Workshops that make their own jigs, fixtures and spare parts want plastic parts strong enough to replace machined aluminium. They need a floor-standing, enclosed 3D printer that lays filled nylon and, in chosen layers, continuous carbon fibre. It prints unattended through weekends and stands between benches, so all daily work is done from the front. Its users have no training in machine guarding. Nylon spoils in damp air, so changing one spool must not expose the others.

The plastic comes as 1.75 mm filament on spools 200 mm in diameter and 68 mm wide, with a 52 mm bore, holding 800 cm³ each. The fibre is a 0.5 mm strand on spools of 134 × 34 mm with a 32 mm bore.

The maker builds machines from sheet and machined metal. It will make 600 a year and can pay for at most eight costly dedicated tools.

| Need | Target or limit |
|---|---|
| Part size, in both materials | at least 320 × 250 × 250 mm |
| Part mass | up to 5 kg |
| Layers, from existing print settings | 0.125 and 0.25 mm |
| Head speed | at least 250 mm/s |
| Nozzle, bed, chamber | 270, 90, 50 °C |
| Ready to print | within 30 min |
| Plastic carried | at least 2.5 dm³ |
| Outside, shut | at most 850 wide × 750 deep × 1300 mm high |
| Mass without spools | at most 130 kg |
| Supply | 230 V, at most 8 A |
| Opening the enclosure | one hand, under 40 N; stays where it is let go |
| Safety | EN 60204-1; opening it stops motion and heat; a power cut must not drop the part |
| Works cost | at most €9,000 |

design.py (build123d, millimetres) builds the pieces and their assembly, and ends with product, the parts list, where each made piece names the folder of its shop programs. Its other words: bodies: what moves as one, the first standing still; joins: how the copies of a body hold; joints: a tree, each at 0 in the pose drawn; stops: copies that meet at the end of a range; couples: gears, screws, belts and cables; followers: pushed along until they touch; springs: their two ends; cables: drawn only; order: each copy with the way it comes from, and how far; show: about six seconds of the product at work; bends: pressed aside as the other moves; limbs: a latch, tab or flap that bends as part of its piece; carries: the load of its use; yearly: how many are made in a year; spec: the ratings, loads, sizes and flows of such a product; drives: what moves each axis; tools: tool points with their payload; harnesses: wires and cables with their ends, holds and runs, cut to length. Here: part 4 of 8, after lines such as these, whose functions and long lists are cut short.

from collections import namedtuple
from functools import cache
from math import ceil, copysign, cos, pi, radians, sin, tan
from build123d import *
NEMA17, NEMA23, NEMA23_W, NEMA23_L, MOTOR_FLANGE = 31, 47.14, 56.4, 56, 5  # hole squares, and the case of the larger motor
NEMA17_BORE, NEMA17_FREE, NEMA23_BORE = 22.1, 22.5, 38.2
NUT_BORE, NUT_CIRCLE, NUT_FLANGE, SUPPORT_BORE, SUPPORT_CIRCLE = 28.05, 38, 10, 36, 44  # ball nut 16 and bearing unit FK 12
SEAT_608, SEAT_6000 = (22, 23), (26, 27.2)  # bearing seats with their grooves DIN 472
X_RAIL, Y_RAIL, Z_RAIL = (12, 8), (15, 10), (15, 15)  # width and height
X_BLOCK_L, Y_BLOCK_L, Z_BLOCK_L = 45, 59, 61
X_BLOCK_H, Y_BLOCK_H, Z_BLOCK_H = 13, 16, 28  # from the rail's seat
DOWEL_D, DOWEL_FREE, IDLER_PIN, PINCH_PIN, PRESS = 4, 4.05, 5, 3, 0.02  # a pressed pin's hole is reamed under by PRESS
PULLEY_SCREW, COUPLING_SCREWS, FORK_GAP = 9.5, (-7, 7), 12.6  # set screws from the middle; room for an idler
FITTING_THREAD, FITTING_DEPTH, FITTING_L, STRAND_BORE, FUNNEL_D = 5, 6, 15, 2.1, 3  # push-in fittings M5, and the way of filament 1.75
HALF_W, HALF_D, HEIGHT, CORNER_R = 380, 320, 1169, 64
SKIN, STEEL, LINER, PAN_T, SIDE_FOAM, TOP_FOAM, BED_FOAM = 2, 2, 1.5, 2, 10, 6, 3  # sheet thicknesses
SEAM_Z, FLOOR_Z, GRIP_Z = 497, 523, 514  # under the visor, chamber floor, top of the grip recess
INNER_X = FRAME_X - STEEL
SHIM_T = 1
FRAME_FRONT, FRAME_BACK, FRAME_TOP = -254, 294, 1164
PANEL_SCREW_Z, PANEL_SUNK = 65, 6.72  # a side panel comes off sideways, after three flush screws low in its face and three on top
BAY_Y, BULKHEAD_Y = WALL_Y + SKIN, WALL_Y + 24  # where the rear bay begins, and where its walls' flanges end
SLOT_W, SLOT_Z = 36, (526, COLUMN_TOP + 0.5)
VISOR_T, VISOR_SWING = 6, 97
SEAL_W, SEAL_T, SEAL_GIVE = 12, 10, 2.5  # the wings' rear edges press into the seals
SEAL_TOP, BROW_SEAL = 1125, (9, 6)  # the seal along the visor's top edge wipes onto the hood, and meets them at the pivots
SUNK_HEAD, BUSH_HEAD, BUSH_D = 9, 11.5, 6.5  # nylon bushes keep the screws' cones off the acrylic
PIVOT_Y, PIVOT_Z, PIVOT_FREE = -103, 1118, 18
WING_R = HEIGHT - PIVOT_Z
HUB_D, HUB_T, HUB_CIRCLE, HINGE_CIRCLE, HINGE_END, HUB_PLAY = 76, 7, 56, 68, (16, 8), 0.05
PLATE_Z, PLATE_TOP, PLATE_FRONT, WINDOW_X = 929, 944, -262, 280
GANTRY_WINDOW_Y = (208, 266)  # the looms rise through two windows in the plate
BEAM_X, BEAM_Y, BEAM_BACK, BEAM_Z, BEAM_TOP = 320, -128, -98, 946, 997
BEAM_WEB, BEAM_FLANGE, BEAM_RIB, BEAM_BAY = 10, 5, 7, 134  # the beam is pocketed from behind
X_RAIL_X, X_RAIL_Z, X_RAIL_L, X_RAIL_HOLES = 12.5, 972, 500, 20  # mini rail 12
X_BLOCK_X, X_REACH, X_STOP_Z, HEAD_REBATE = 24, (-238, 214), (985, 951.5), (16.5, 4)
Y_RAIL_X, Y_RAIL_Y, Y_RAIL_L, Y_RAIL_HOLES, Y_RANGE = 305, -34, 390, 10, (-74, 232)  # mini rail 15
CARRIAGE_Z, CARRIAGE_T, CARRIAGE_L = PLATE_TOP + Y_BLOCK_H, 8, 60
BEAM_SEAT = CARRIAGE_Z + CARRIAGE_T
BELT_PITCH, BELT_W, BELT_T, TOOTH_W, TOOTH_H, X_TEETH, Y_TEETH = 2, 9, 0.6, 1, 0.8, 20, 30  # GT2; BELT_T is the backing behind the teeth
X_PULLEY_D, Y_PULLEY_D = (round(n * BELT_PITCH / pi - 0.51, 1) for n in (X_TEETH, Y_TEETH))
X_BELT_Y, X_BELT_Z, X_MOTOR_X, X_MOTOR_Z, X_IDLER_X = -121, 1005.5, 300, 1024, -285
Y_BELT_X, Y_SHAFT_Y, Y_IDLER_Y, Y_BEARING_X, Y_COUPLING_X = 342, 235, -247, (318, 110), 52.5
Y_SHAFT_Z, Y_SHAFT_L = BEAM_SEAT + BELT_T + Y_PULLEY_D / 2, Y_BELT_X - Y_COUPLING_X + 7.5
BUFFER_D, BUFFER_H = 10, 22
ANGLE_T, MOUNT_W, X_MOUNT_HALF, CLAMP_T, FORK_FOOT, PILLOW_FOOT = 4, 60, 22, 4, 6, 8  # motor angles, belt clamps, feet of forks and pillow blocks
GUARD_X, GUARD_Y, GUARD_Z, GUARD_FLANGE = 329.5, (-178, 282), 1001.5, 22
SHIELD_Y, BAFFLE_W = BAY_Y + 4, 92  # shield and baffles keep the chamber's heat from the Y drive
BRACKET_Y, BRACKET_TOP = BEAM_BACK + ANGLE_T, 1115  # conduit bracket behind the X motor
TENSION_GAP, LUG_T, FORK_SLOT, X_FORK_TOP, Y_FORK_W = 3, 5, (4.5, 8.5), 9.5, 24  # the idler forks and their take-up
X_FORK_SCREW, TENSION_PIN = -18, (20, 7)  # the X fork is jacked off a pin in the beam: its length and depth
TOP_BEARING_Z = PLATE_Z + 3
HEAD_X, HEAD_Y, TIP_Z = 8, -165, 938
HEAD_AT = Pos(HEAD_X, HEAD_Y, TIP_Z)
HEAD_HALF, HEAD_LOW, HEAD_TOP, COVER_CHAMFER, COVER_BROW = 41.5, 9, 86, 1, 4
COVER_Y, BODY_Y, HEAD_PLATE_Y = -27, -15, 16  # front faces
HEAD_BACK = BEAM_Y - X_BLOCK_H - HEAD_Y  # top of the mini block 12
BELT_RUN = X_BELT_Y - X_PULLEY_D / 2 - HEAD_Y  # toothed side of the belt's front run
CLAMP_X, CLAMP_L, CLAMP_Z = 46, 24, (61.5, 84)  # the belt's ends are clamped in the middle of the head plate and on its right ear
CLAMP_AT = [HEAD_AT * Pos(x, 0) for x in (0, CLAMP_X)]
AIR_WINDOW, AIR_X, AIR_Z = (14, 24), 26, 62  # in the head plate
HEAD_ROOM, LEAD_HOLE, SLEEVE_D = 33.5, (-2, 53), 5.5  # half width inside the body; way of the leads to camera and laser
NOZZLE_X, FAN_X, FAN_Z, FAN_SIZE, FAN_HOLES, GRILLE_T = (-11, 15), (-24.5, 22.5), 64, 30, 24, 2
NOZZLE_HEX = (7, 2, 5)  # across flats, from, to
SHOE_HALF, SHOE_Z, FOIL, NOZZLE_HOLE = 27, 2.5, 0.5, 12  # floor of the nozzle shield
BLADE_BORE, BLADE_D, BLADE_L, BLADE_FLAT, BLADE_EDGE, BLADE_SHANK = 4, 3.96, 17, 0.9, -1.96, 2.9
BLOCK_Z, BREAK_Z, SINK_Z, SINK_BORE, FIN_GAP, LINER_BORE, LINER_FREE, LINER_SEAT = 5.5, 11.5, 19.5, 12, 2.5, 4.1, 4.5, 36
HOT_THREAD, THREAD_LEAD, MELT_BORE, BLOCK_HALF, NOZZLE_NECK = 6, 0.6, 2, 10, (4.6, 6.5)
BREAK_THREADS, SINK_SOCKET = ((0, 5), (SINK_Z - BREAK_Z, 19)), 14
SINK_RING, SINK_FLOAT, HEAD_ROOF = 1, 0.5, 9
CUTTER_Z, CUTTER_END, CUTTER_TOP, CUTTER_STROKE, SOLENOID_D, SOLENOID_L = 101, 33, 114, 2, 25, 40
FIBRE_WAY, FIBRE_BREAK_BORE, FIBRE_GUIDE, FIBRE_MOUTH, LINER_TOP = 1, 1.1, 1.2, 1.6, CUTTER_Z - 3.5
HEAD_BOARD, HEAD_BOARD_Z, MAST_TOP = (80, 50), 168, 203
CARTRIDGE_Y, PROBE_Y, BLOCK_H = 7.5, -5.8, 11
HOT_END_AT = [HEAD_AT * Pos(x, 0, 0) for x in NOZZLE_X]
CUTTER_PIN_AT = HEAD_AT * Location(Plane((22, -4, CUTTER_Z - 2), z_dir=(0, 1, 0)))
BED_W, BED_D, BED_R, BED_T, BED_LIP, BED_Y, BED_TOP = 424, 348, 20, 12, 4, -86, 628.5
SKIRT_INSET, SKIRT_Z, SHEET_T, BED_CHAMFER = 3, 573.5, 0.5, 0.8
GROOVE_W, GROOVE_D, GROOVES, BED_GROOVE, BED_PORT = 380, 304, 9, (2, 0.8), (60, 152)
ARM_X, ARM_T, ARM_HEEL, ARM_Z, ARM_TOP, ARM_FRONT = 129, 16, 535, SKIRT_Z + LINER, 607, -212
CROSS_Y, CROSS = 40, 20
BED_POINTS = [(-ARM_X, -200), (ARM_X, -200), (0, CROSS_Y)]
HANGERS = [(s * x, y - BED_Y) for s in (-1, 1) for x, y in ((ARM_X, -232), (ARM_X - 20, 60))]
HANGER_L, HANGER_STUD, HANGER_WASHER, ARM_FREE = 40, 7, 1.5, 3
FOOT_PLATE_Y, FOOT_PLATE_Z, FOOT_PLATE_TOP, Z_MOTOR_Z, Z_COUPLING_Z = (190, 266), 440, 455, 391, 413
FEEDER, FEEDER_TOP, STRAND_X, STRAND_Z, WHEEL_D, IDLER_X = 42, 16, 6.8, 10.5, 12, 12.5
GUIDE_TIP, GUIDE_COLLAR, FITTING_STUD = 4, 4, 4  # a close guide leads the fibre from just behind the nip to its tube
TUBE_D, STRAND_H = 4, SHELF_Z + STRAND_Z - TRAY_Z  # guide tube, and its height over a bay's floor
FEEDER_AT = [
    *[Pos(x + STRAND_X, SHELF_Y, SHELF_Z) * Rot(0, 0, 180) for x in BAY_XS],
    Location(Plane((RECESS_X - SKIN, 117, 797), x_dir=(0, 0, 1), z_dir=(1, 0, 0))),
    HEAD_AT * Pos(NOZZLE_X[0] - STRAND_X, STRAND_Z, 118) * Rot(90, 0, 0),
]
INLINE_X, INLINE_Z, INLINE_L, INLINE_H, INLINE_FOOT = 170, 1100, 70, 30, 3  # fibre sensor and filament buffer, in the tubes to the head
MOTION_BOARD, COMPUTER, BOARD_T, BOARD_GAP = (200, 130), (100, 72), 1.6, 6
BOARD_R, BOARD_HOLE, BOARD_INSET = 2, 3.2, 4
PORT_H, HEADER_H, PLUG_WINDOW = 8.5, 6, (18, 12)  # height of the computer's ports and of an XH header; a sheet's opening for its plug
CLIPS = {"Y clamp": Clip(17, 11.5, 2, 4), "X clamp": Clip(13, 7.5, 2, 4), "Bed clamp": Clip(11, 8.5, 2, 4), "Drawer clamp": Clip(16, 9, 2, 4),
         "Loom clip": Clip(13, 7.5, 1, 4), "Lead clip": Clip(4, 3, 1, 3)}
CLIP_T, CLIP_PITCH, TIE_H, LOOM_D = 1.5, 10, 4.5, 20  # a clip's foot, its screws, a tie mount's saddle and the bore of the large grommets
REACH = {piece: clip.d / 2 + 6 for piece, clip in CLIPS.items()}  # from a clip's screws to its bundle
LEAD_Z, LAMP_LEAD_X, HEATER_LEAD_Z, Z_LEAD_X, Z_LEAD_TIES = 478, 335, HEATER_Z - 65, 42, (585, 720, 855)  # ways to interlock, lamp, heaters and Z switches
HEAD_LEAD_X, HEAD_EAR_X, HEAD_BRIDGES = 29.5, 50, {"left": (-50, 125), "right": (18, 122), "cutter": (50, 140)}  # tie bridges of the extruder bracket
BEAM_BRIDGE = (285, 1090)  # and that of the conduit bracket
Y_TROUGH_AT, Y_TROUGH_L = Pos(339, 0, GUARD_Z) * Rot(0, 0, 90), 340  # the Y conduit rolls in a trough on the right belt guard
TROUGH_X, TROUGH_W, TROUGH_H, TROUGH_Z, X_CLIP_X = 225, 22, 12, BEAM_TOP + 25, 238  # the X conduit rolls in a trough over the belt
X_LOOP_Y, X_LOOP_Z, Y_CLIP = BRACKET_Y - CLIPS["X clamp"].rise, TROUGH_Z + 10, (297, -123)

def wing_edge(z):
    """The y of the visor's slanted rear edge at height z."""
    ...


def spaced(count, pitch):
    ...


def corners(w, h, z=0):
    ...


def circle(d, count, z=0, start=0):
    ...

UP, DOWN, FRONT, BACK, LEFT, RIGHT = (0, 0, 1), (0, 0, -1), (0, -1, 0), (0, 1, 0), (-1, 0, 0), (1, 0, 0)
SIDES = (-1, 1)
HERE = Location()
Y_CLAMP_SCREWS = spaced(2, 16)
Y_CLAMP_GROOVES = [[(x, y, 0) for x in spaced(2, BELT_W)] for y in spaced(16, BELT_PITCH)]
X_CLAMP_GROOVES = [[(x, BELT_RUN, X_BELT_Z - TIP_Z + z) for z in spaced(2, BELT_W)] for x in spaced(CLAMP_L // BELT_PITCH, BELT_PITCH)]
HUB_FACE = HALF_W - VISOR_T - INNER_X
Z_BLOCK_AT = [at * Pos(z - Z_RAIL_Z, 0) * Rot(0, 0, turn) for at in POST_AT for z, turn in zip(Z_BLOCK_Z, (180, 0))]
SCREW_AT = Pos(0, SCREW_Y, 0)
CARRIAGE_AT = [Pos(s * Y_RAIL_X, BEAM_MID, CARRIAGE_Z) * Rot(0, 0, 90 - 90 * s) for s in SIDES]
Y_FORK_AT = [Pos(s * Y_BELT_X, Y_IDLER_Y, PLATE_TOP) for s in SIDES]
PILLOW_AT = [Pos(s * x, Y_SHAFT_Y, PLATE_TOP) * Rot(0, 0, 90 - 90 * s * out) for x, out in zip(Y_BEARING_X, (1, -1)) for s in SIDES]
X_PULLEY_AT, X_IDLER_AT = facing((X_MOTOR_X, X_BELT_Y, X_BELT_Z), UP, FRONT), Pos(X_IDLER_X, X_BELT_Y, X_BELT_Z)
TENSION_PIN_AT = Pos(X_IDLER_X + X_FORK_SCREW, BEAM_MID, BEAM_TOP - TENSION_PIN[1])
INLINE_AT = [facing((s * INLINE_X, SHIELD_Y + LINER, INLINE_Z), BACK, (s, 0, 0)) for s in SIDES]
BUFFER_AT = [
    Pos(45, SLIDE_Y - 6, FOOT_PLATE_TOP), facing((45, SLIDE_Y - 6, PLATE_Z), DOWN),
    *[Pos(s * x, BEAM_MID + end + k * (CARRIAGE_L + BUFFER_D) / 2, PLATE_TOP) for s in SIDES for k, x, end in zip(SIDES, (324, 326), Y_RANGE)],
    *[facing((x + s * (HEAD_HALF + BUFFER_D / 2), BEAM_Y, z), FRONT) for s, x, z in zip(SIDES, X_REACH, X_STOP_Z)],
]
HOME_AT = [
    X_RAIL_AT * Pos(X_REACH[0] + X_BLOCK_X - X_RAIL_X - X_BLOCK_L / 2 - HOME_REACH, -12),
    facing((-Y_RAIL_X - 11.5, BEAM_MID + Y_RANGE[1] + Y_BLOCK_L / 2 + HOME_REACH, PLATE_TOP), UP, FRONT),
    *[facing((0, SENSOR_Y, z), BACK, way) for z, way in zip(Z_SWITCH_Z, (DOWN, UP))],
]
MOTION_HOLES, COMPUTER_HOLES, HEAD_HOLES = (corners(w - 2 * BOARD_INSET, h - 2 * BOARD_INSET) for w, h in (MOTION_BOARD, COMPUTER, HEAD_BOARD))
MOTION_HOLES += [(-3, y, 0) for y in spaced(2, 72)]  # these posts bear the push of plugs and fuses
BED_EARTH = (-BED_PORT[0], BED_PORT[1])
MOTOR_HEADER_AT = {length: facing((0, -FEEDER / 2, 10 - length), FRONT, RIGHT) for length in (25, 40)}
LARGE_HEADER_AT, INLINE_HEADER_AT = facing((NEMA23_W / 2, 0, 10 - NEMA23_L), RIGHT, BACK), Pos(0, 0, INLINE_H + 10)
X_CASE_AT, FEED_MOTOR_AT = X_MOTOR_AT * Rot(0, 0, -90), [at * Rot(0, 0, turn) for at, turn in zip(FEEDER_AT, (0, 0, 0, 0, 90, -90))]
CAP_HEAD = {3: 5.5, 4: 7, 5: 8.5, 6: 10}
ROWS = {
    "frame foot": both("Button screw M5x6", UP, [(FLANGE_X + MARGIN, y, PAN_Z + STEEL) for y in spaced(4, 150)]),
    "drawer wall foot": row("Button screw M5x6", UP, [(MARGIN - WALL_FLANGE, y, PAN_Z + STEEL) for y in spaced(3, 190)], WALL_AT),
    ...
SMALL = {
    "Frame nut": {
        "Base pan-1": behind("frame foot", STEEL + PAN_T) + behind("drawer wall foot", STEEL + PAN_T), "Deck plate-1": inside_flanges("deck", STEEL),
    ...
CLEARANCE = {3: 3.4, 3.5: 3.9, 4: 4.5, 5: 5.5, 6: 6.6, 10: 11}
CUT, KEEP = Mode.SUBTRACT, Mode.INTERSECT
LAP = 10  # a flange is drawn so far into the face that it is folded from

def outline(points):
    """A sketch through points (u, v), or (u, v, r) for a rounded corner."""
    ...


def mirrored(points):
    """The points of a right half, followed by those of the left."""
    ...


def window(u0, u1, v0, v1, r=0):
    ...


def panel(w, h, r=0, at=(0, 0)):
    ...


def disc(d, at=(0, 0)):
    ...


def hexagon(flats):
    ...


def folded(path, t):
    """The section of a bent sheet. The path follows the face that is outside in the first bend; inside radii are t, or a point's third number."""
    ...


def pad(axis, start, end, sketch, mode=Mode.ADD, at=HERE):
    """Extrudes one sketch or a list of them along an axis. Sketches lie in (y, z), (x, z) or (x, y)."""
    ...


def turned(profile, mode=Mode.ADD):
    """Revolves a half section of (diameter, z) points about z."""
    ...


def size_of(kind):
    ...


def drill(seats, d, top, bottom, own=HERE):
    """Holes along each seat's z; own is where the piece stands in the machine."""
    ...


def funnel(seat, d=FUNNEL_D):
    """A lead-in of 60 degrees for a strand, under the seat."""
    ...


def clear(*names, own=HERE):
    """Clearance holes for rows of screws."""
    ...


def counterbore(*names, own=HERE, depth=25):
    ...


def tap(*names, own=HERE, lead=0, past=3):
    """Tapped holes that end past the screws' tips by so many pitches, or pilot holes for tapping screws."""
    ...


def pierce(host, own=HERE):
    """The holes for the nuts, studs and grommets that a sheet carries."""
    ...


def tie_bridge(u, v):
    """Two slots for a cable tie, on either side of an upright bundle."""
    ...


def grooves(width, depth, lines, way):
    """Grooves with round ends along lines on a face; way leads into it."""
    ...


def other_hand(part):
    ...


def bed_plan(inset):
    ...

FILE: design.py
def bed_layer(t):
    with BuildPart() as p:
        pad("z", -t, 0, bed_plan(9))
        pad("z", -t, 0, [disc(12.5, at) for at in [BED_PORT, *HANGERS, *[(x, y - BED_Y) for x, y in BED_POINTS]]], CUT)
        pad("z", -t, 0, Pos(BED_EARTH) * window(-6.5, 6.5, -6.5, 30, 5), CUT)  # the earth wire leaves to the rear
    return p.part


def make_bed_insulation():
    return bed_layer(BED_FOAM)


def make_bed_skirt():
    x, y, r = BED_W / 2 - SKIRT_INSET, BED_D / 2 - SKIRT_INSET, BED_R - SKIRT_INSET - LINER
    with BuildPart() as p:
        pad("z", SKIRT_Z - BED_TOP, -BED_LIP - 0.3, folded(mirrored([(ARM_X + 12, y), (x, y, r), (x, -y, r)]), LINER))
    return p.part


def make_bed_tray():
    half = ARM_T / 2 + ARM_FREE
    with BuildPart() as p:
        pad("z", 0, LINER, bed_plan(SKIRT_INSET + LINER))
        # The arms lie in slots, and a key reaches the levelling screws
        pad("z", 0, LINER, [window(s * ARM_X - half, s * ARM_X + half, ARM_FRONT - ARM_FREE - BED_Y, BED_D, ARM_FREE) for s in SIDES], CUT)
        pad("z", 0, LINER, disc(8, (0, CROSS_Y - BED_Y)), CUT)
        clear("skirt", own=Pos(0, BED_Y, SKIRT_Z))
    return p.part


# ======== Gantry
def gantry_blank(half):
    cable_x, cable_y = (125, 298), GANTRY_WINDOW_Y
    with BuildPart() as p:
        pad("z", PLATE_Z, PLATE_TOP, outline(mirrored([(WINDOW_X, BAY_Y), (WINDOW_X, PLATE_FRONT, 10), (half, PLATE_FRONT), (half, FRAME_BACK - 8)])))
        pad("z", PLATE_Z, PLATE_TOP, [disc(14, (s * (WINDOW_X - 4), BAY_Y - 4)) for s in SIDES], CUT)
        pad("z", PLATE_Z, PLATE_TOP, [window(*(s * x for x in cable_x), *cable_y, 15) for s in SIDES], CUT)
    return p.part


def make_gantry_plate():
    with BuildPart() as p:
        add(gantry_blank(INNER_X))
        pad("y", PLATE_FRONT, -110, [panel(6, 6, at=(s * INNER_X, PLATE_Z)) for s in SIDES], CUT)  # clears the bend of the side frames' ledges
        # The camera passes over this rebate while the fibre nozzle is wiped
        pad("z", PLATE_TOP - HEAD_REBATE[1], PLATE_TOP, window(-WINDOW_X - HEAD_REBATE[0], 0, -HALF_D, BEAM_Y + Y_RANGE[1], 12), CUT)
        drill([SCREW_AT], SEAT_6000[0], TOP_BEARING_Z + 8.1, PLATE_Z)  # housing seat 6000
        drill([SCREW_AT], SEAT_6000[1], TOP_BEARING_Z, TOP_BEARING_Z - 1.3)
        drill([SCREW_AT], 22, PLATE_TOP, PLATE_Z)
        drill(BUFFER_AT, 4, 0, -9)
        drill(all_of("Dowel")[:4], DOWEL_FREE, 14, 0)
        drill(SMALL["Dowel"]["Gantry plate-1"], DOWEL_D - PRESS, 12, -2)
        counterbore("post top")
        tap("gantry side", "gantry ledge", "wall strip", "y rail", "y fork", "pillow", "y mount", "shield", "home")
    return p.part


def make_gantry_shield():
    half, foot, lip, top = 300, 22, 15, FRAME_TOP - 1
    with BuildPart() as p:
        pad("x", -half, half, Pos(SHIELD_Y, 0) * folded([(foot, PLATE_TOP), (0, PLATE_TOP), (0, top), (lip, top)], LINER))
        pierce("Gantry shield-1")
        clear("shield")
    return p.part


def make_shield_baffle():
    inner, top, ledge, flange = INNER_X - BAFFLE_W, FRAME_TOP - STEEL, GUARD_Z + GUARD_FLANGE, INNER_X - LINER
    conduit = CLIPS["Y clamp"]
    with BuildPart() as p:
        pad("y", -TOP_FOAM / 2, TOP_FOAM / 2, outline([
            (inner, PLATE_TOP), (GUARD_X, PLATE_TOP), (GUARD_X, GUARD_Z, 3), (flange, GUARD_Z, 2), (flange, ledge), (INNER_X, ledge), (INNER_X, top, 3), (inner, top)]))
        # Notches for the Y home switch, the Y conduit and the lamp's lead
        pad("y", -TOP_FOAM / 2, TOP_FOAM / 2, [
            panel(7, 13, 1, (-HOME_AT[1].position.X, PLATE_TOP)), panel(conduit.d + 2, conduit.d + 2 * conduit.rise, 8, (Y_TROUGH_AT.position.X, GUARD_Z)),
            panel(4, 2 * TIE_H + 8, 1, (LAMP_LEAD_X, top))], CUT)
    return p.part


def make_belt_baffle():
    side, roof, slot = GUARD_X + LINER, GUARD_Z - LINER, 5
    runs = [Y_SHAFT_Z + z for z in spaced(2, Y_PULLEY_D)]
    with BuildPart() as p:
        pad("y", -SIDE_FOAM / 2, SIDE_FOAM / 2, outline([(side, PLATE_TOP), (INNER_X, PLATE_TOP), (INNER_X, roof), (side, roof, 2)]))
        pad("y", -SIDE_FOAM / 2, SIDE_FOAM / 2, [window(GUARD_X - slot, Y_BELT_X + BELT_W / 2 + 3, z - slot / 2, z + slot / 2, 2) for z in runs], CUT)  # for the belt
    return p.part


def belt_guard():
    with BuildPart() as p:
        pad("y", *GUARD_Y, folded([(GUARD_X, Y_SHAFT_Z), (GUARD_X, GUARD_Z), (INNER_X - LINER, GUARD_Z), (INNER_X - LINER, GUARD_Z + GUARD_FLANGE)], LINER))
        pad("z", BEAM_SEAT, GUARD_Z, window(0, GUARD_X + 5, Y_SHAFT_Y - 15, HALF_D, 2), CUT)  # room for the pulley's hub
    return p.part


def make_belt_guard_right():
    with BuildPart() as p:
        add(belt_guard())
        pierce("Belt guard right-1")
    return p.part


def make_belt_guard_left():
    with BuildPart() as p:
        add(other_hand(belt_guard()))
        pierce("Belt guard left-1")
    return p.part


def trough_section():
    return folded(mirrored([(TROUGH_W / 2, TROUGH_H), (TROUGH_W / 2, 0)]), LINER)


def make_conduit_trough():
    with BuildPart() as p:
        pad("x", -TROUGH_X, TROUGH_X, Pos(X_LOOP_Y, TROUGH_Z) * trough_section())
        clear("trough")
    return p.part


def make_y_trough():
    with BuildPart() as p:
        pad("x", -Y_TROUGH_L / 2, Y_TROUGH_L / 2, trough_section())
        clear("y trough", own=Y_TROUGH_AT)
    return p.part


def make_conduit_bracket():
    back = BRACKET_Y + STEEL
    with BuildPart() as p:
        pad("x", X_MOTOR_X - 25, X_MOTOR_X + 18, folded([(back, BEAM_TOP - 21), (back, BRACKET_TOP), (Y_CLIP[1] - 13, BRACKET_TOP)], STEEL))
        pad("y", BRACKET_Y, back, window(X_CLIP_X - 12, X_MOTOR_X, TROUGH_Z, X_LOOP_Z + 21, 3))
        pad("z", 0, 2 * HEADER_H, panel(*PLUG_WINDOW, 2), CUT, X_CASE_AT * MOTOR_HEADER_AT[40])
        pad("y", BRACKET_Y, back, tie_bridge(*BEAM_BRIDGE), CUT)
        clear("x mount")
        pierce("Conduit bracket-1")
    return p.part


def make_y_carriage():
    with BuildPart() as p:
        pad("z", 0, CARRIAGE_T, window(-18, Y_BELT_X - Y_RAIL_X + 13, -CARRIAGE_L / 2, CARRIAGE_L / 2, 3))
        counterbore("y block", own=CARRIAGE_AT[1])
        tap("beam", "y clamp", own=CARRIAGE_AT[1])
    return p.part


def make_y_belt_clamp():
    with BuildPart() as p:
        pad("z", 0, CLAMP_T, panel(23, len(Y_CLAMP_GROOVES) * BELT_PITCH, 2))
        grooves(TOOTH_W, TOOTH_H, Y_CLAMP_GROOVES, UP)
        # The slots give it half a tooth each way, to set the beam square
        pad("z", 0, CLAMP_T, [panel(CLEARANCE[3], CLEARANCE[3] + BELT_PITCH, CLEARANCE[3] / 2, (x, 0)) for x in Y_CLAMP_SCREWS], CUT)
    return p.part


def make_y_idler_fork():
    half, toe, lug, cheek = Y_FORK_W / 2, 47, 11, 14
    axis, heel = Y_SHAFT_Z - PLATE_TOP, PLATE_FRONT - Y_IDLER_Y - TENSION_GAP
    top, back = axis + 8, heel - LUG_T
    with BuildPart() as p:
        pad("x", -half, half, outline([
            (back, -lug, 1), (heel, -lug, 1), (heel, 0, 3), (toe, 0), (toe, FORK_FOOT, 1),
            (cheek, FORK_FOOT, 4), (cheek, top, 4), (-10, top, 4), (back, FORK_FOOT, 4)]))
        pad("x", -FORK_GAP / 2, FORK_GAP / 2, window(back, cheek, axis - cheek, top), CUT)
        pad("x", -half, half, disc(IDLER_PIN - PRESS, (0, axis)), CUT)
        pad("z", 0, FORK_FOOT, [panel(*FORK_SLOT, FORK_SLOT[0] / 2, tuple((Y_FORK_AT[0].inverse() * seat).position)) for seat in ROWS["y fork"].seats[:2]], CUT)
        tap("y tension", own=Y_FORK_AT[1])
    return p.part


def make_pillow_block():
    axis, half, foot, crown, bearing, groove, shoulder = Y_SHAFT_Z - PLATE_TOP, 6, 28, 16, 7, 1.1, 19
    with BuildPart() as p:
        pad("x", -half, half, outline(mirrored([(foot, 0), (foot, PILLOW_FOOT), (crown, PILLOW_FOOT, 2.5), (crown, axis + crown, crown)])))
        pad("x", -bearing / 2, half, disc(SEAT_608[0], (0, axis)), CUT)  # housing seat 608
        pad("x", bearing / 2, bearing / 2 + groove, disc(SEAT_608[1], (0, axis)), CUT)
        pad("x", -half, half, disc(shoulder, (0, axis)), CUT)
        clear("pillow", own=PILLOW_AT[1])
    return p.part


def make_y_motor_mount():
    own, axis = Pos(NEMA23_L / 2, Y_SHAFT_Y, PLATE_TOP), Y_SHAFT_Z - PLATE_TOP
    foot, height = 30, 65
    with BuildPart() as p:
        pad("y", -MOUNT_W / 2, MOUNT_W / 2, [window(0, foot, 0, ANGLE_T), window(0, ANGLE_T, 0, height)])
        pad("x", 0, ANGLE_T, disc(NEMA23_BORE, (0, axis)), CUT)  # NEMA 23 mount
        clear("y mount", own=own)
        tap("y motor", own=own)
    return p.part


def make_y_shaft():
    d, flat, flat_l = 8, 3.5, 10
    with BuildPart() as p:
        add(make_dowel(d, Y_SHAFT_L))
        pad("y", -d / 2, d / 2, [window(flat, d / 2, z, z + flat_l) for z in (2, Y_SHAFT_L - 22.5)], CUT)  # for the set screws
    return p.part


def make_x_beam():
    own = Pos(0, BEAM_Y, BEAM_Z)
    depth, height, seat = BEAM_BACK - BEAM_Y, BEAM_TOP - BEAM_Z, BEAM_SEAT - BEAM_Z
    edge = X_RAIL_Z - X_RAIL[0] / 2 - BEAM_Z
    with BuildPart() as p:
        pad("y", 0, depth, outline(mirrored([(WINDOW_X, 0), (WINDOW_X, seat, 6.5), (BEAM_X, seat), (BEAM_X, height)])))
        pad("y", -1.5, 0, window(X_RAIL_X - X_RAIL_L / 2, X_RAIL_X + X_RAIL_L / 2, edge - 5, edge))  # shoulder for the rail's datum edge
        pad("y", BEAM_WEB, depth, [panel(BEAM_BAY - BEAM_RIB, height - 2 * BEAM_FLANGE, 7, (x, height / 2)) for x in spaced(4, BEAM_BAY)], CUT)
        drill(BUFFER_AT, 4, 0, 1 - BEAM_WEB, own)
        drill([TENSION_PIN_AT], DOWEL_D - PRESS, TENSION_PIN[1], -2, own)
        counterbore("beam", own=own)
        tap("x rail", "x mount", "x fork", "trough", "home", own=own)
    return p.part


def make_x_motor_mount():
    own, back, leg = Pos(X_MOTOR_X, X_BELT_Y, X_MOTOR_Z), BEAM_BACK - X_BELT_Y + ANGLE_T, 50
    with BuildPart() as p:
        pad("x", -X_MOUNT_HALF, X_MOUNT_HALF, [window(back - leg, back, -ANGLE_T, 0), window(back - ANGLE_T, back, -leg, 0)])
        pad("z", -ANGLE_T, 0, disc(NEMA17_BORE), CUT)  # NEMA 17 mount
        clear("x mount", "x motor", own=own)
    return p.part


def make_x_idler_fork():
    nose, throat_x, heel, across = 7, -11, -29, (BEAM_Y - X_BELT_Y, BEAM_BACK - X_BELT_Y)
    low = BEAM_TOP - X_BELT_Z
    slots = [panel(*FORK_SLOT[::-1], FORK_SLOT[0] / 2, tuple((X_IDLER_AT.inverse() * at).position)) for at in [*ROWS["x fork"].seats, TENSION_PIN_AT]]
    with BuildPart() as p:
        pad("y", *across, window(heel, nose, low, X_FORK_TOP))
        pad("y", *across, window(throat_x, nose, -FORK_GAP / 2, FORK_GAP / 2), CUT)
        pad("z", low, X_FORK_TOP, [disc(IDLER_PIN - PRESS), *slots], CUT)
        tap("x tension", own=X_IDLER_AT, lead=1, past=0)
    return p.part

# ======== Head
def make_head_plate():
    ear = CLAMP_X + CLAMP_L / 2
    with BuildPart() as p:
        pad("y", HEAD_PLATE_Y, HEAD_BACK, outline(mirrored([(HEAD_HALF, HEAD_LOW), (HEAD_HALF, CLAMP_Z[0], 5.5), (ear, CLAMP_Z[0], 2), (ear, HEAD_TOP, 2)])))
        pad("y", HEAD_PLATE_Y, HEAD_BACK, [panel(*AIR_WINDOW, 3, (s * AIR_X, AIR_Z)) for s in SIDES], CUT)  # the fans' air leaves here
        counterbore("x block", "x clamp", own=HEAD_AT)
        tap("head body", "head earth", "extruder bracket", own=HEAD_AT)
        tap("lead clip 1", "lead clip 2", own=HEAD_AT, past=7)
    return p.part


def make_x_belt_anchor():
    with BuildPart() as p:
        pad("y", HEAD_BACK, BELT_RUN - BELT_T, window(-CLAMP_L / 2, CLAMP_L / 2, *CLAMP_Z, 2))
        clear("x clamp", own=CLAMP_AT[0])
    return p.part


def make_x_belt_clamp():
    with BuildPart() as p:
        pad("x", -CLAMP_L / 2, CLAMP_L / 2, [window(BELT_RUN, BELT_RUN + CLAMP_T, *CLAMP_Z), window(BELT_RUN - BELT_T, BELT_RUN, CLAMP_Z[1] - 2, CLAMP_Z[1])])
        grooves(TOOTH_W, TOOTH_H, X_CLAMP_GROOVES, BACK)
        tap("x clamp", own=CLAMP_AT[0])
    return p.part


def make_head_body():
    wall, roof, port, air = BODY_Y + 6.5, HEAD_TOP - HEAD_ROOF, FAN_SIZE / 2 - 2, 3.5
    with BuildPart() as p:
        pad("y", BODY_Y, HEAD_PLATE_Y, window(-HEAD_HALF, HEAD_HALF, HEAD_LOW, HEAD_TOP))
        pad("y", wall, HEAD_PLATE_Y, window(-HEAD_ROOM, HEAD_ROOM, 0, roof, 5), CUT)
        pad("y", BODY_Y, wall, [window(max(x - port, -HEAD_ROOM), min(x + port, HEAD_ROOM), FAN_Z - port, FAN_Z + port, 10) for x in FAN_X], CUT)
        # The wall stands back from the heater blocks
        pad("y", wall - air, wall, window(NOZZLE_X[0] - BLOCK_HALF - 5, NOZZLE_X[1] + BLOCK_HALF + 5, 0, BLOCK_Z + BLOCK_H + 5, 5), CUT)
        pad("z", roof, HEAD_TOP, [disc(SINK_BORE, (x, 0)) for x in NOZZLE_X], CUT)
        pad("x", -HEAD_HALF, HEAD_HALF, disc(SLEEVE_D, LEAD_HOLE), CUT)
        counterbore("head body", own=HEAD_AT)
        tap("head cover", "head fan", "cutter", "camera", "laser", "nozzle shield", own=HEAD_AT)
        tap("heat sink", own=HEAD_AT, lead=3)
        drill(ROWS["heat sink"].seats, CLEARANCE[4], HEAD_HALF, 3, HEAD_AT)
    return p.part


def make_head_cover():
    rings, slot_w, spoke, foot_x, foot_h, recess = (14, 10.5), 2, 2, 33, 3, 0.6
    low = HEAD_LOW - foot_h
    with BuildSketch() as grille:
        for outer in rings:
            Circle(outer)
            Circle(outer - slot_w, mode=CUT)
        with PolarLocations(FAN_SIZE / 3, 4, 45):
            Rectangle(FAN_SIZE / 3, spoke, mode=CUT)
    with BuildPart() as p:
        pad("y", COVER_Y, BODY_Y, outline(mirrored([(foot_x - foot_h, HEAD_LOW), (foot_x, low), (HEAD_HALF, low), (HEAD_HALF, HEAD_TOP)])))
        chamfer(p.edges().filter_by(Axis.Z).group_by(Axis.Y)[0], COVER_CHAMFER)
        pad("x", -HEAD_HALF, HEAD_HALF, outline([(COVER_Y, HEAD_TOP - COVER_BROW), (COVER_Y + COVER_BROW, HEAD_TOP), (COVER_Y, HEAD_TOP)]), CUT)
        pad("y", COVER_Y, COVER_Y + recess, window(-foot_x, foot_x, FAN_Z + FAN_SIZE / 2 + 0.5, HEAD_TOP + 5, 2.5), CUT)
        for x in FAN_X:
            pad("y", COVER_Y + GRILLE_T, BODY_Y, panel(FAN_SIZE + 0.4, FAN_SIZE + 0.4, 2.5, (x, FAN_Z)), CUT)
            pad("y", COVER_Y, BODY_Y, [Pos(x, FAN_Z) * slot for slot in grille.faces()], CUT)
        counterbore("head cover", own=HEAD_AT)
        clear("head fan", own=HEAD_AT)
    return p.part


def make_nozzle_shield():
    with BuildPart() as p:
        pad("y", BODY_Y + FOIL, HEAD_PLATE_Y - FOIL, folded(mirrored([(HEAD_HALF - FOIL, HEAD_LOW), (HEAD_ROOM - FOIL, HEAD_LOW), (SHOE_HALF, SHOE_Z + FOIL)]), FOIL))
        pad("z", SHOE_Z, HEAD_LOW, [disc(NOZZLE_HOLE, (x, 0)) for x in NOZZLE_X], CUT)
        clear("nozzle shield", own=HEAD_AT)
    return p.part


def make_heat_sink():
    top, fin_d, root_d, fins, pitch, spigot = HEAD_TOP - SINK_FLOAT - SINK_Z, 16, 9, 13, 4, HEAD_ROOF + SINK_RING - SINK_FLOAT
    with BuildPart() as p:
        turned([(HOT_THREAD, 0), (fin_d, 0), (fin_d, top - spigot), (SINK_BORE - 0.03, top - spigot), (SINK_BORE - 0.03, top - 0.5), (SINK_BORE - 1, top),
                (LINER_FREE, top), (LINER_FREE, LINER_SEAT), (LINER_BORE, LINER_SEAT), (LINER_BORE, SINK_SOCKET), (HOT_THREAD, SINK_SOCKET)])  # bored for the PTFE liner
        for z in range(pitch, fins * pitch + 1, pitch):
            turned([(root_d, z), (fin_d, z), (fin_d, z + FIN_GAP), (root_d, z + FIN_GAP)], CUT)
    return p.part


def heat_break(bore, mouth=0):
    neck_d, pilot, seat, (_, hot), (cold, top) = 3.8, HOT_THREAD - 2 * THREAD_LEAD, SINK_Z + SINK_SOCKET - BREAK_Z, *BREAK_THREADS
    with BuildPart() as p:
        # The pilot is screwed tight against the floor of the heat sink's socket, and the nozzle against the lower end
        turned([(bore, 0), (pilot, 0), (HOT_THREAD, THREAD_LEAD), (HOT_THREAD, hot), (neck_d, hot), (neck_d, cold), (HOT_THREAD, cold),
                (HOT_THREAD, top - THREAD_LEAD), (pilot, top), (pilot, seat), (bore, seat)])
        if mouth:
            turned([(0, seat), (mouth, seat), (0, seat - mouth / 2)], CUT)
            pad("z", 0, seat / 2, disc(FIBRE_GUIDE), CUT)
    return p.part


def make_heat_break():
    return heat_break(MELT_BORE)


def make_fibre_heat_break():
    return heat_break(FIBRE_BREAK_BORE, FIBRE_MOUTH)


def make_heater_block():
    own = HOT_END_AT[0] * Pos(0, 0, BLOCK_Z)
    with BuildPart() as p:
        pad("z", 0, BLOCK_H, window(-BLOCK_HALF, BLOCK_HALF, -8.5, 14, 1))
        pad("z", 0, BLOCK_H, disc(HOT_THREAD), CUT)
        pad("x", -BLOCK_HALF, BLOCK_HALF, [disc(6.05, (CARTRIDGE_Y, BLOCK_H / 2)), disc(3.05, (PROBE_Y, BLOCK_H / 2))], CUT)
        tap("cartridge", own=own, lead=1, past=6)
        tap("probe", own=own, lead=1, past=14)
    return p.part


def nozzle(tip, bore):
    (flats, low, high), (neck, start), cone = NOZZLE_HEX, NOZZLE_NECK, 5
    with BuildPart() as p:
        turned([(0, 0), *tip, (cone, low), (cone, high), (neck, high), (neck, start), (HOT_THREAD, start), (HOT_THREAD, BREAK_Z - THREAD_LEAD),
                (HOT_THREAD - 2 * THREAD_LEAD, BREAK_Z), (0, BREAK_Z)])
        pad("z", low, high, hexagon(flats))
        turned([(0, 0), *bore, (0, BREAK_Z)], CUT)
    return p.part


def make_plastic_nozzle():
    return nozzle([(1.2, 0)], [(0.4, 0), (0.4, 1), (MELT_BORE, 1.5), (MELT_BORE, BREAK_Z)])


def make_fibre_nozzle():
    flare = (FIBRE_MOUTH - FIBRE_GUIDE) / 2
    bore = [(FIBRE_MOUTH, 0), (FIBRE_GUIDE, flare), (FIBRE_GUIDE, BREAK_Z - flare), (FIBRE_MOUTH, BREAK_Z)]
    return nozzle([(3.6, 0, 0.6)], bore)  # the wide tip irons the strand


def make_extruder_bracket():
    front = STRAND_Z - STEEL
    with BuildPart() as p:
        pad("x", -HEAD_HALF, HEAD_HALF, folded([(HEAD_BACK + 1, HEAD_TOP), (front, HEAD_TOP), (front, MAST_TOP - 7)], STEEL))
        pad("x", -8, 8, folded([(front, MAST_TOP - LAP), (front, MAST_TOP), (X_LOOP_Y - HEAD_Y + 6, MAST_TOP)], STEEL))  # carries the conduit's end
        pad("z", MAST_TOP - STEEL, MAST_TOP, window(-19, 0, 42, X_LOOP_Y - HEAD_Y + 6, 3))
        pad("y", front, STRAND_Z, window(-HEAD_EAR_X - 8, HEAD_EAR_X + 8, CUTTER_TOP + 4, 155, 3))  # ears for the leads' ties and the earth strap
        pad("y", front, STRAND_Z, [slot for at in HEAD_BRIDGES.values() for slot in tie_bridge(*at)], CUT)
        pad("y", front, HEAD_BACK + 1, window(CUTTER_END - 2, HEAD_HALF + 5, HEAD_TOP - 5, CUTTER_TOP + 2, 2), CUT)  # room for the solenoid
        pad("y", front, STRAND_Z, [panel(16, 30, 3, (x, MAST_TOP - 3)) for x in spaced(2, 32)], CUT)  # the two tubes bend back through these notches
        drill(FEEDER_AT[5:], NEMA17_FREE, STEEL, 0, HEAD_AT)
        pierce("Extruder bracket-1", HEAD_AT)
        clear("extruder bracket", "feeder", "lever", own=HEAD_AT)
    return p.part


def make_cutter_block():
    x, start, across, solenoid, depth = NOZZLE_X[1], 6, (-14, 8), 10, 9
    with BuildPart() as p:
        pad("z", HEAD_TOP, CUTTER_TOP, window(start, CUTTER_END, *across, 2))
        # The strand is cut where it leaves the close guide, which then aims the new end at the liner's funnel
        pad("z", CUTTER_Z, CUTTER_TOP, disc(FIBRE_GUIDE, (x, 0)), CUT)
        pad("z", LINER_TOP, CUTTER_Z, disc(2.5, (x, 0)), CUT)
        pad("z", HEAD_TOP, LINER_TOP, disc(LINER_BORE, (x, 0)), CUT)
        funnel(Pos(x, 0, CUTTER_TOP - FITTING_DEPTH))
        pad("z", CUTTER_TOP - FITTING_DEPTH, CUTTER_TOP, disc(FITTING_THREAD, (x, 0)), CUT)
        pad("x", start, CUTTER_END, disc(BLADE_BORE, (0, CUTTER_Z)), CUT)
        pad("x", CUTTER_END - depth, CUTTER_END, disc(solenoid, (0, CUTTER_Z)), CUT)  # M10x1
        drill([CUTTER_PIN_AT], 2, 12, -10, HEAD_AT)
        counterbore("cutter", own=HEAD_AT)
    return p.part


def make_cutter_blade():
    with BuildPart() as p:
        turned([(0, -BLADE_L), (BLADE_D, -BLADE_L), (BLADE_D, -3), (BLADE_SHANK, -3), (BLADE_SHANK, 3), (BLADE_SHANK - 1, 3.5), (0, 3.5)])
        # The bevel of 45 degrees leaves its edge on the shearing side, and a pin on the flat keeps the blade from turning
        pad("x", -2, 2, outline([(BLADE_EDGE, -BLADE_L), (BLADE_EDGE + 4, 4 - BLADE_L), (BLADE_EDGE + 4, -BLADE_L)]), CUT)
        pad("x", -2, 2, window(BLADE_FLAT, 2, -BLADE_L, -5), CUT)
    return p.part


# ======== Boards
def board(size, holes):
    with BuildPart() as p:
        with BuildSketch():
            RectangleRounded(*size, BOARD_R)
            with Locations(*holes):
                Circle(BOARD_HOLE / 2, mode=CUT)
        extrude(amount=BOARD_T)
    return p.part


def make_motion_board():
    return board(MOTION_BOARD, MOTION_HOLES)


def make_head_board():
    return board(HEAD_BOARD, HEAD_HOLES)


# ======== Bought parts
@cache
def make_screw(kind):
    (d, length), family = size_of(kind), kind.split()[0]
    sunk = PANEL_SUNK if d == 3 else SUNK_HEAD
    heads = {
        "Cap": [(d, 0), (CAP_HEAD.get(d), 0), (CAP_HEAD.get(d), d)],
        "Button": [(d, 0), (1.9 * d, 0), (1.9 * d, 0.1 * d), (1.5 * d, 0.34 * d), (0.8 * d, 0.55 * d)],
        "Set": [(d, 0)],
        "Countersunk": [(d, (d - sunk) / 2), (sunk, 0)],
        "Tapping": [(d, 0), (1.9 * d, 0), (1.9 * d, 0.5 * d), (1.3 * d, 0.83 * d)],
    }
    tip = [(0.2 * d, -length), (d, 0.8 * d - length)] if family == "Tapping" else [(d, -length)]
    top = heads[family][-1][1]
    with BuildPart() as p:
        turned([(0, -length), *tip, *heads[family], (0, top)])
        pad("z", top - 0.4 * d, top, hexagon(0.8 * d if family == "Cap" else 0.5 * d if family == "Set" else 0.62 * d), CUT)
    return p.part


def tube(d, bore, length, start=0):
    with BuildPart() as p:
        turned([(bore, start), (d, start), (d, start + length), (bore, start + length)])
    return p.part


def round_part(*profiles):
    with BuildPart() as p:
        for profile in profiles:
            turned(profile)
    return p.part


def case(w, h, depth, *rows, own=HERE, start=0):
    """The outside of a bought unit, with the tapped holes for the rows that hold it."""
    with BuildPart() as p:
        pad("z", start, start + depth, panel(w, h, 1))
        tap(*rows, own=own)
    return p.part


def make_dowel(d, length):
    return round_part([(0, 0), (d - 0.6, 0), (d, 0.3), (d, length - 0.3), (d - 0.6, length), (0, length)])


def make_nut(d, flats, height):
    with BuildPart() as p:
        pad("z", 0, height, hexagon(flats))
        pad("z", 0, height, disc(d), CUT)
    return p.part


def make_clinch_nut(d, shank, body, height=2):
    return round_part([(d, -0.9), (shank, -0.9), (shank, 0), (body, 0), (body, height), (d, height)])


def make_grommet(hole, bore, wall=SKIN):
    return round_part([(bore, 1.5), (hole + 3, 1.5, 1), (hole + 3, 0), (hole, 0), (hole, -wall), (hole + 1.2, -wall), (hole - 1, -wall - 1.5), (bore, -wall - 1.5)])


def make_visor_bush():
    bore = 4.1
    return round_part([(SUNK_HEAD, 0), (BUSH_HEAD, 0), (BUSH_D, (BUSH_D - BUSH_HEAD) / 2), (BUSH_D, -VISOR_T), (bore, -VISOR_T), (bore, (bore - SUNK_HEAD) / 2)])


def make_clip(piece):
    clip = CLIPS[piece]
    middle, half = (REACH[piece], clip.rise), clip.screws * CLIP_PITCH / 2
    with BuildPart() as p:
        pad("y", -half, half, [disc(clip.d + 2, middle), window(-5, middle[0], 0, CLIP_T), window(middle[0] - clip.d / 4, middle[0] + clip.d / 4, 0, clip.rise)])
        pad("y", -half, half, disc(clip.d, middle), CUT)
        pad("z", 0, CLIP_T, [disc(CLEARANCE[clip.thread], (0, y)) for y in spaced(clip.screws, CLIP_PITCH)], CUT)
    return p.part


def header(at, poles):
    """The socket of a bought unit, for a plug JST XH."""
    pad("z", -1, HEADER_H, panel(2.5 * poles + 4.2, 7.6), at=at)
    pad("z", 0.8, HEADER_H, panel(2.5 * poles + 2.6, 6), CUT, at)


def make_shim():
    with BuildPart() as p:
        pad("z", 0, SHIM_T, window(-8, 16, -10, 10, 2))
        pad("z", 0, SHIM_T, window(-16, 3, -3, 3, 3), CUT)
    return p.part


def make_tie_mount():
    with BuildPart() as p:
        pad("z", 0, 1.5, panel(15, 15))
        pad("y", -3, 3, window(-4.5, 4.5, 0, TIE_H))
        pad("y", -3, 3, window(-2.5, 2.5, 1.5, TIE_H - 1.2), CUT)  # the tie passes under this bridge
    return p.part


def make_circlip(groove, t):
    with BuildPart() as p:
        pad("z", 0, t, disc(groove))
        pad("z", 0, t, [disc(groove - 5), window(0, groove, -2.5, 2.5)], CUT)
    return p.part


def make_foot():
    with BuildPart() as p:
        turned([(0, 0), (54, 0), (54, 7, 2), (22, 14), (10, 14), (10, 55), (0, 55)])
        pad("z", 14, 21, hexagon(14))
    return p.part


def make_hanger():
    with BuildPart() as p:
        pad("z", 0, HANGER_L, hexagon(8))
        pad("z", -HANGER_STUD, 0, disc(5))
        pad("z", HANGER_L - 13, HANGER_L, disc(5), CUT)
    return p.part


def make_fitting():
    return round_part([(2.5, -FITTING_STUD), (5, -FITTING_STUD), (5, 0), (9, 0), (9, FITTING_L - 3), (7, FITTING_L - 3),
                       (7, FITTING_L), (4, FITTING_L), (4, 1), (2.5, 1)])


def make_fibre_liner():
    low, top, cone = SINK_Z + SINK_SOCKET, LINER_TOP - SINK_FLOAT, 5
    return round_part([(FIBRE_WAY, low), (TUBE_D, low), (TUBE_D, top), (FUNNEL_D, top), (FIBRE_WAY, top - cone)])


def make_inline_unit():
    half = INLINE_L / 2
    with BuildPart() as p:
        pad("z", 0, INLINE_FOOT, panel(30, 46, 3))
        pad("x", 3 - half, half - 3, window(-13, 13, 0, INLINE_H + 10, 2))
        pad("x", -half, half, disc(9, (0, INLINE_H)))
        pad("x", -half, half, disc(TUBE_D, (0, INLINE_H)), CUT)
        header(INLINE_HEADER_AT, 3)
        clear("inline", own=INLINE_AT[0])
    return p.part


def make_spring(d, wire, length, coils):
    pitch = (length - wire) / coils
    with BuildPart() as p:
        with BuildLine():
            coil = Helix(pitch, length - wire, (d - wire) / 2, (0, 0, wire / 2))
        sweep(Plane(coil @ 0, z_dir=coil % 0) * disc(wire), coil, is_frenet=True)
    return p.part


def make_buffer():
    return round_part([(0, -6), (4, -6), (4, 0), (BUFFER_D, 0), (BUFFER_D, BUFFER_H), (0, BUFFER_H)])


def rail_section(w, h, play=0):
    x, waist = w / 2 + play, 0.4 * w + play
    return outline(mirrored([(x, 0), (x, 0.45 * h + play), (waist, 0.55 * h + play), (waist, 0.7 * h - play), (x, 0.8 * h - play), (x, h + play)]))


def make_rail(w, h, length, screws, own):
    with BuildPart() as p:
        pad("x", -length / 2, length / 2, rail_section(w, h))
        counterbore(screws, own=own)
    return p.part


def make_rail_block(w, h, width, length, low, top, screws, own):
    with BuildPart() as p:
        pad("x", -length / 2, length / 2, window(-width / 2, width / 2, low, top - 0.5))
        pad("x", 6 - length / 2, length / 2 - 6, window(-width / 2, width / 2, low, top))
        pad("x", -length / 2, length / 2, rail_section(w, h, 0.04), CUT)
        tap(screws, own=own, past=1.5)
    return p.part


def make_z_block():
    end = Z_BLOCK_L / 2
    with BuildPart() as p:
        add(make_rail_block(*Z_RAIL, 34, Z_BLOCK_L, 4.3, Z_BLOCK_H, "z block", Z_BLOCK_AT[0]))
        pad("x", end, end + 2.5, Pos(0, 21) * hexagon(6))  # grease nipple
        pad("x", end + 2.5, end + 6, disc(4, (0, 21)))
    return p.part


def make_small_motor(length):
    with BuildPart() as p:
        pad("z", -length, 0, panel(FEEDER, FEEDER))
        chamfer(p.edges().filter_by(Axis.Z), 4)
        turned([(50, -7), (60, -7), (60, 8 - length), (50, 8 - length)], CUT)  # the stack between the end caps
        pad("z", 0, 1.8, disc(22))  # NEMA 17 motor
        pad("z", -15, 2, disc(5.1), CUT)
        pad("z", -15.05, -4.95, disc(20.1), CUT)
        pad("z", -5, 0, [disc(3, at) for at in corners(NEMA17, NEMA17)], CUT)
        header(MOTOR_HEADER_AT[length], 4)
    return p.part


def make_small_rotor():
    with BuildPart() as p:
        turned([(0, -15), (20, -15), (20, -5), (5, -5), (5, 24), (0, 24)])
        pad("z", 6, 24, window(2, 3, -3, 3), CUT)
    return p.part


def make_large_motor(brake=0):
    with BuildPart() as p:
        pad("z", -NEMA23_L, 0, panel(NEMA23_W, NEMA23_W, 4))
        pad("z", -NEMA23_L, -MOTOR_FLANGE, [panel(20, 20, 4, at) for at in corners(58, 58)], CUT)
        pad("z", 0, 1.6, disc(38.1))  # NEMA 23 motor
        pad("z", -NEMA23_L, 2, disc(8.1), CUT)
        pad("z", -45.05, -9.95, disc(30.1), CUT)
        pad("z", -MOTOR_FLANGE, 0, [disc(5, at) for at in corners(NEMA23, NEMA23)], CUT)
        header(LARGE_HEADER_AT, 4)
        if brake:
            turned([(0, -NEMA23_L), (56, -NEMA23_L), (56, -NEMA23_L - brake, 2), (0, -NEMA23_L - brake)])
    return p.part


def screw_flat(d, end, way):
    """The flat for a coupling's set screw, from a shaft's end inward."""
    pad("z", end, end + 14 * way, window(d / 2 - 0.5, d, -d / 2, d / 2), CUT)


def make_large_rotor(front, back):
    with BuildPart() as p:
        turned([(0, -45), (30, -45), (30, -10), (0, -10)])
        pad("z", -back, front, disc(8))
        screw_flat(8, front, -1)
        if back > NEMA23_L:
            screw_flat(8, -back, 1)
    return p.part


def make_coupling(bore):
    with BuildPart() as p:
        turned([(8, -13), (22, -13), (22, -3), (19, -3), (19, 3), (22, 3), (22, 13), (bore, 13), (bore, 0.3), (11, 0.3), (11, -0.3), (8, -0.3)])
        pad("x", 0, 11, [disc(4, (0, z)) for z in COUPLING_SCREWS], CUT)
    return p.part


def tooth(r, play=0):
    """The corners of a belt's tooth that stands inward from radius r."""
    root, tip, low = TOOTH_W / 2 + play, 0.3 * TOOTH_W + play, r - TOOTH_H + 0.05 - play
    return [(r, root), (low, tip), (low, -tip), (r, -root)]


def make_pulley(d, teeth, bore, hub=0):
    with BuildPart() as p:
        turned([(bore, -6), (d + 5, -6), (d + 5, -5), (d, -5), (d, 5), (d + 5, 5), (d + 5, 6), (bore, 6)])
        pad("z", -5, 5, [Rot(0, 0, 360 * (k + bool(hub) / 2) / teeth) * outline(tooth(d / 2, 0.06)) for k in range(teeth)], CUT)
        if hub:
            turned([(bore, 6), (hub, 6), (hub, 13), (bore, 13)])
            pad("x", 0, hub, disc(4, (0, PULLEY_SCREW)), CUT)
    return p.part


def make_belt(d, teeth, centres):
    quarter, count, inside = teeth * BELT_PITCH / 4, teeth + 2 * centres // BELT_PITCH, []
    for k in range(count):
        run = (k - count // 2) * BELT_PITCH  # from the idler's far side
        wrapped = copysign(min(abs(run), quarter) + max(abs(run) - quarter - centres, 0), run)
        inside += [Vector(corner).rotate(Axis.Z, 180 - 90 * wrapped / quarter) + (abs(run - wrapped), 0) for corner in tooth(d / 2)]
    with BuildPart() as p:
        back = panel(centres + d + 2 * BELT_T, d + 2 * BELT_T, d / 2 + BELT_T, (centres / 2, 0))
        pad("z", -BELT_W / 2, BELT_W / 2, Face(back.outer_wire(), [Wire.make_polygon(inside)]))
    return p.part


def make_ball_screw():
    shoulder = FOOT_PLATE_TOP + 10  # screw end 12
    with BuildPart() as p:
        turned([(0, shoulder - 51), (10, shoulder - 51), (10, shoulder - 36), (12, shoulder - 36), (12, shoulder), (16, shoulder),
                (16, PLATE_Z - 2), (14, PLATE_Z), (10, PLATE_Z), (10, TOP_BEARING_Z + 8), (9, TOP_BEARING_Z + 9), (0, TOP_BEARING_Z + 9)])
        screw_flat(10, shoulder - 51, 1)
    return p.part


def make_ball_nut():
    with BuildPart() as p:
        turned([(16.1, -NUT_FLANGE), (48, -NUT_FLANGE), (48, 0), (28, 0), (28, 32), (16.1, 32)])
        pad("z", -NUT_FLANGE, 32, panel(50, 40), KEEP)
        pad("z", -NUT_FLANGE, 0, [disc(5.5, at) for at in circle(NUT_CIRCLE, 4, start=45) + circle(NUT_CIRCLE, 2)], CUT)
        pad("y", 20, 24, Pos(0, -5) * hexagon(7))  # grease nipple
        pad("y", 24, 31, disc(5, (0, -5)))
    return p.part


def make_screw_support():
    with BuildPart() as p:
        turned([(20.1, -17), (35.98, -17), (35.98, 0), (54, 0), (54, 10), (20.1, 10), (20.1, 5.05), (24.1, 5.05), (24.1, -12.05), (20.1, -12.05)])
        pad("z", -17, 10, panel(44, 44), KEEP)
        counterbore("screw support", own=SCREW_AT * Pos(0, 0, FOOT_PLATE_TOP))
    return p.part


def make_support_rings():
    return round_part([(12, -17), (20, -17), (20, -12), (24, -12), (24, 5), (20, 5), (20, 10), (12, 10)])


def sector(r, half):
    return outline([(0, 0), *[(r * cos(radians(half * k / 3)), r * sin(radians(half * k / 3))) for k in range(-3, 4)]])


def make_hinge_case():
    with BuildPart() as p:
        turned([(0, -40), (54, -40), (54, -4), (80, -4), (80, 0), (16.1, 0), (16.1, -36.1), (0, -36.1)])
        pad("z", -30.1, -9.9, sector(23, VISOR_SWING / 2 + 20), CUT)
        pad("z", -4, 0, [disc(CLEARANCE[5], at) for at in circle(HINGE_CIRCLE, 4, start=45)], CUT)
    return p.part


def make_hinge_shaft():
    with BuildPart() as p:
        pad("z", -36, HUB_FACE - HUB_T, disc(16))
        pad("z", HUB_FACE - HUB_T, HUB_FACE - 0.5, panel(*(size - HUB_PLAY for size in HINGE_END), (HINGE_END[1] - HUB_PLAY) / 2))
        pad("z", -30, -10, sector(21, 20))
    return p.part


def make_visor_seal():
    with BuildPart() as p:
        pad("x", -SEAL_W / 2, SEAL_W / 2, outline([
            (wing_edge(z) - SEAL_GIVE + y, z) for y, z in ((0, FLOOR_Z), (SEAL_T, FLOOR_Z), (SEAL_T, SEAL_TOP), (0, SEAL_TOP))]))
    return p.part


def make_brow_seal():
    (t, h), low = BROW_SEAL, PIVOT_Z - 25
    with BuildPart() as p:
        pad("z", low - h, HEIGHT, folded(mirrored([(HALF_W - VISOR_T, 0), (HALF_W - VISOR_T, VISOR_T - HALF_D, CORNER_R - VISOR_T - t)]), t))
        pad("x", -HALF_W, HALF_W, folded([(-HALF_D, HEIGHT), (wing_edge(HEIGHT), HEIGHT, WING_R - h), (wing_edge(low), low)], h), KEEP)
    return p.part


def make_slot_brush():
    """Two rows of bristles that meet in the middle and part round the arm."""
    with BuildPart() as p:
        pad("y", BAY_Y, BAY_Y + 1.5, window(-SLOT_W / 2 - 8, SLOT_W / 2 + 8, SLOT_Z[0] - 10, SLOT_Z[1] + 3))
        pad("y", BAY_Y, BAY_Y + 1.5, outline(mirrored([
            (0.4, SLOT_Z[0] - 4), (ARM_T / 2 + 0.2, ARM_HEEL - 2), (ARM_T / 2 + 0.2, ARM_TOP + 1), (0.4, ARM_TOP + 16), (0.4, SLOT_Z[1])])), CUT)
    return p.part
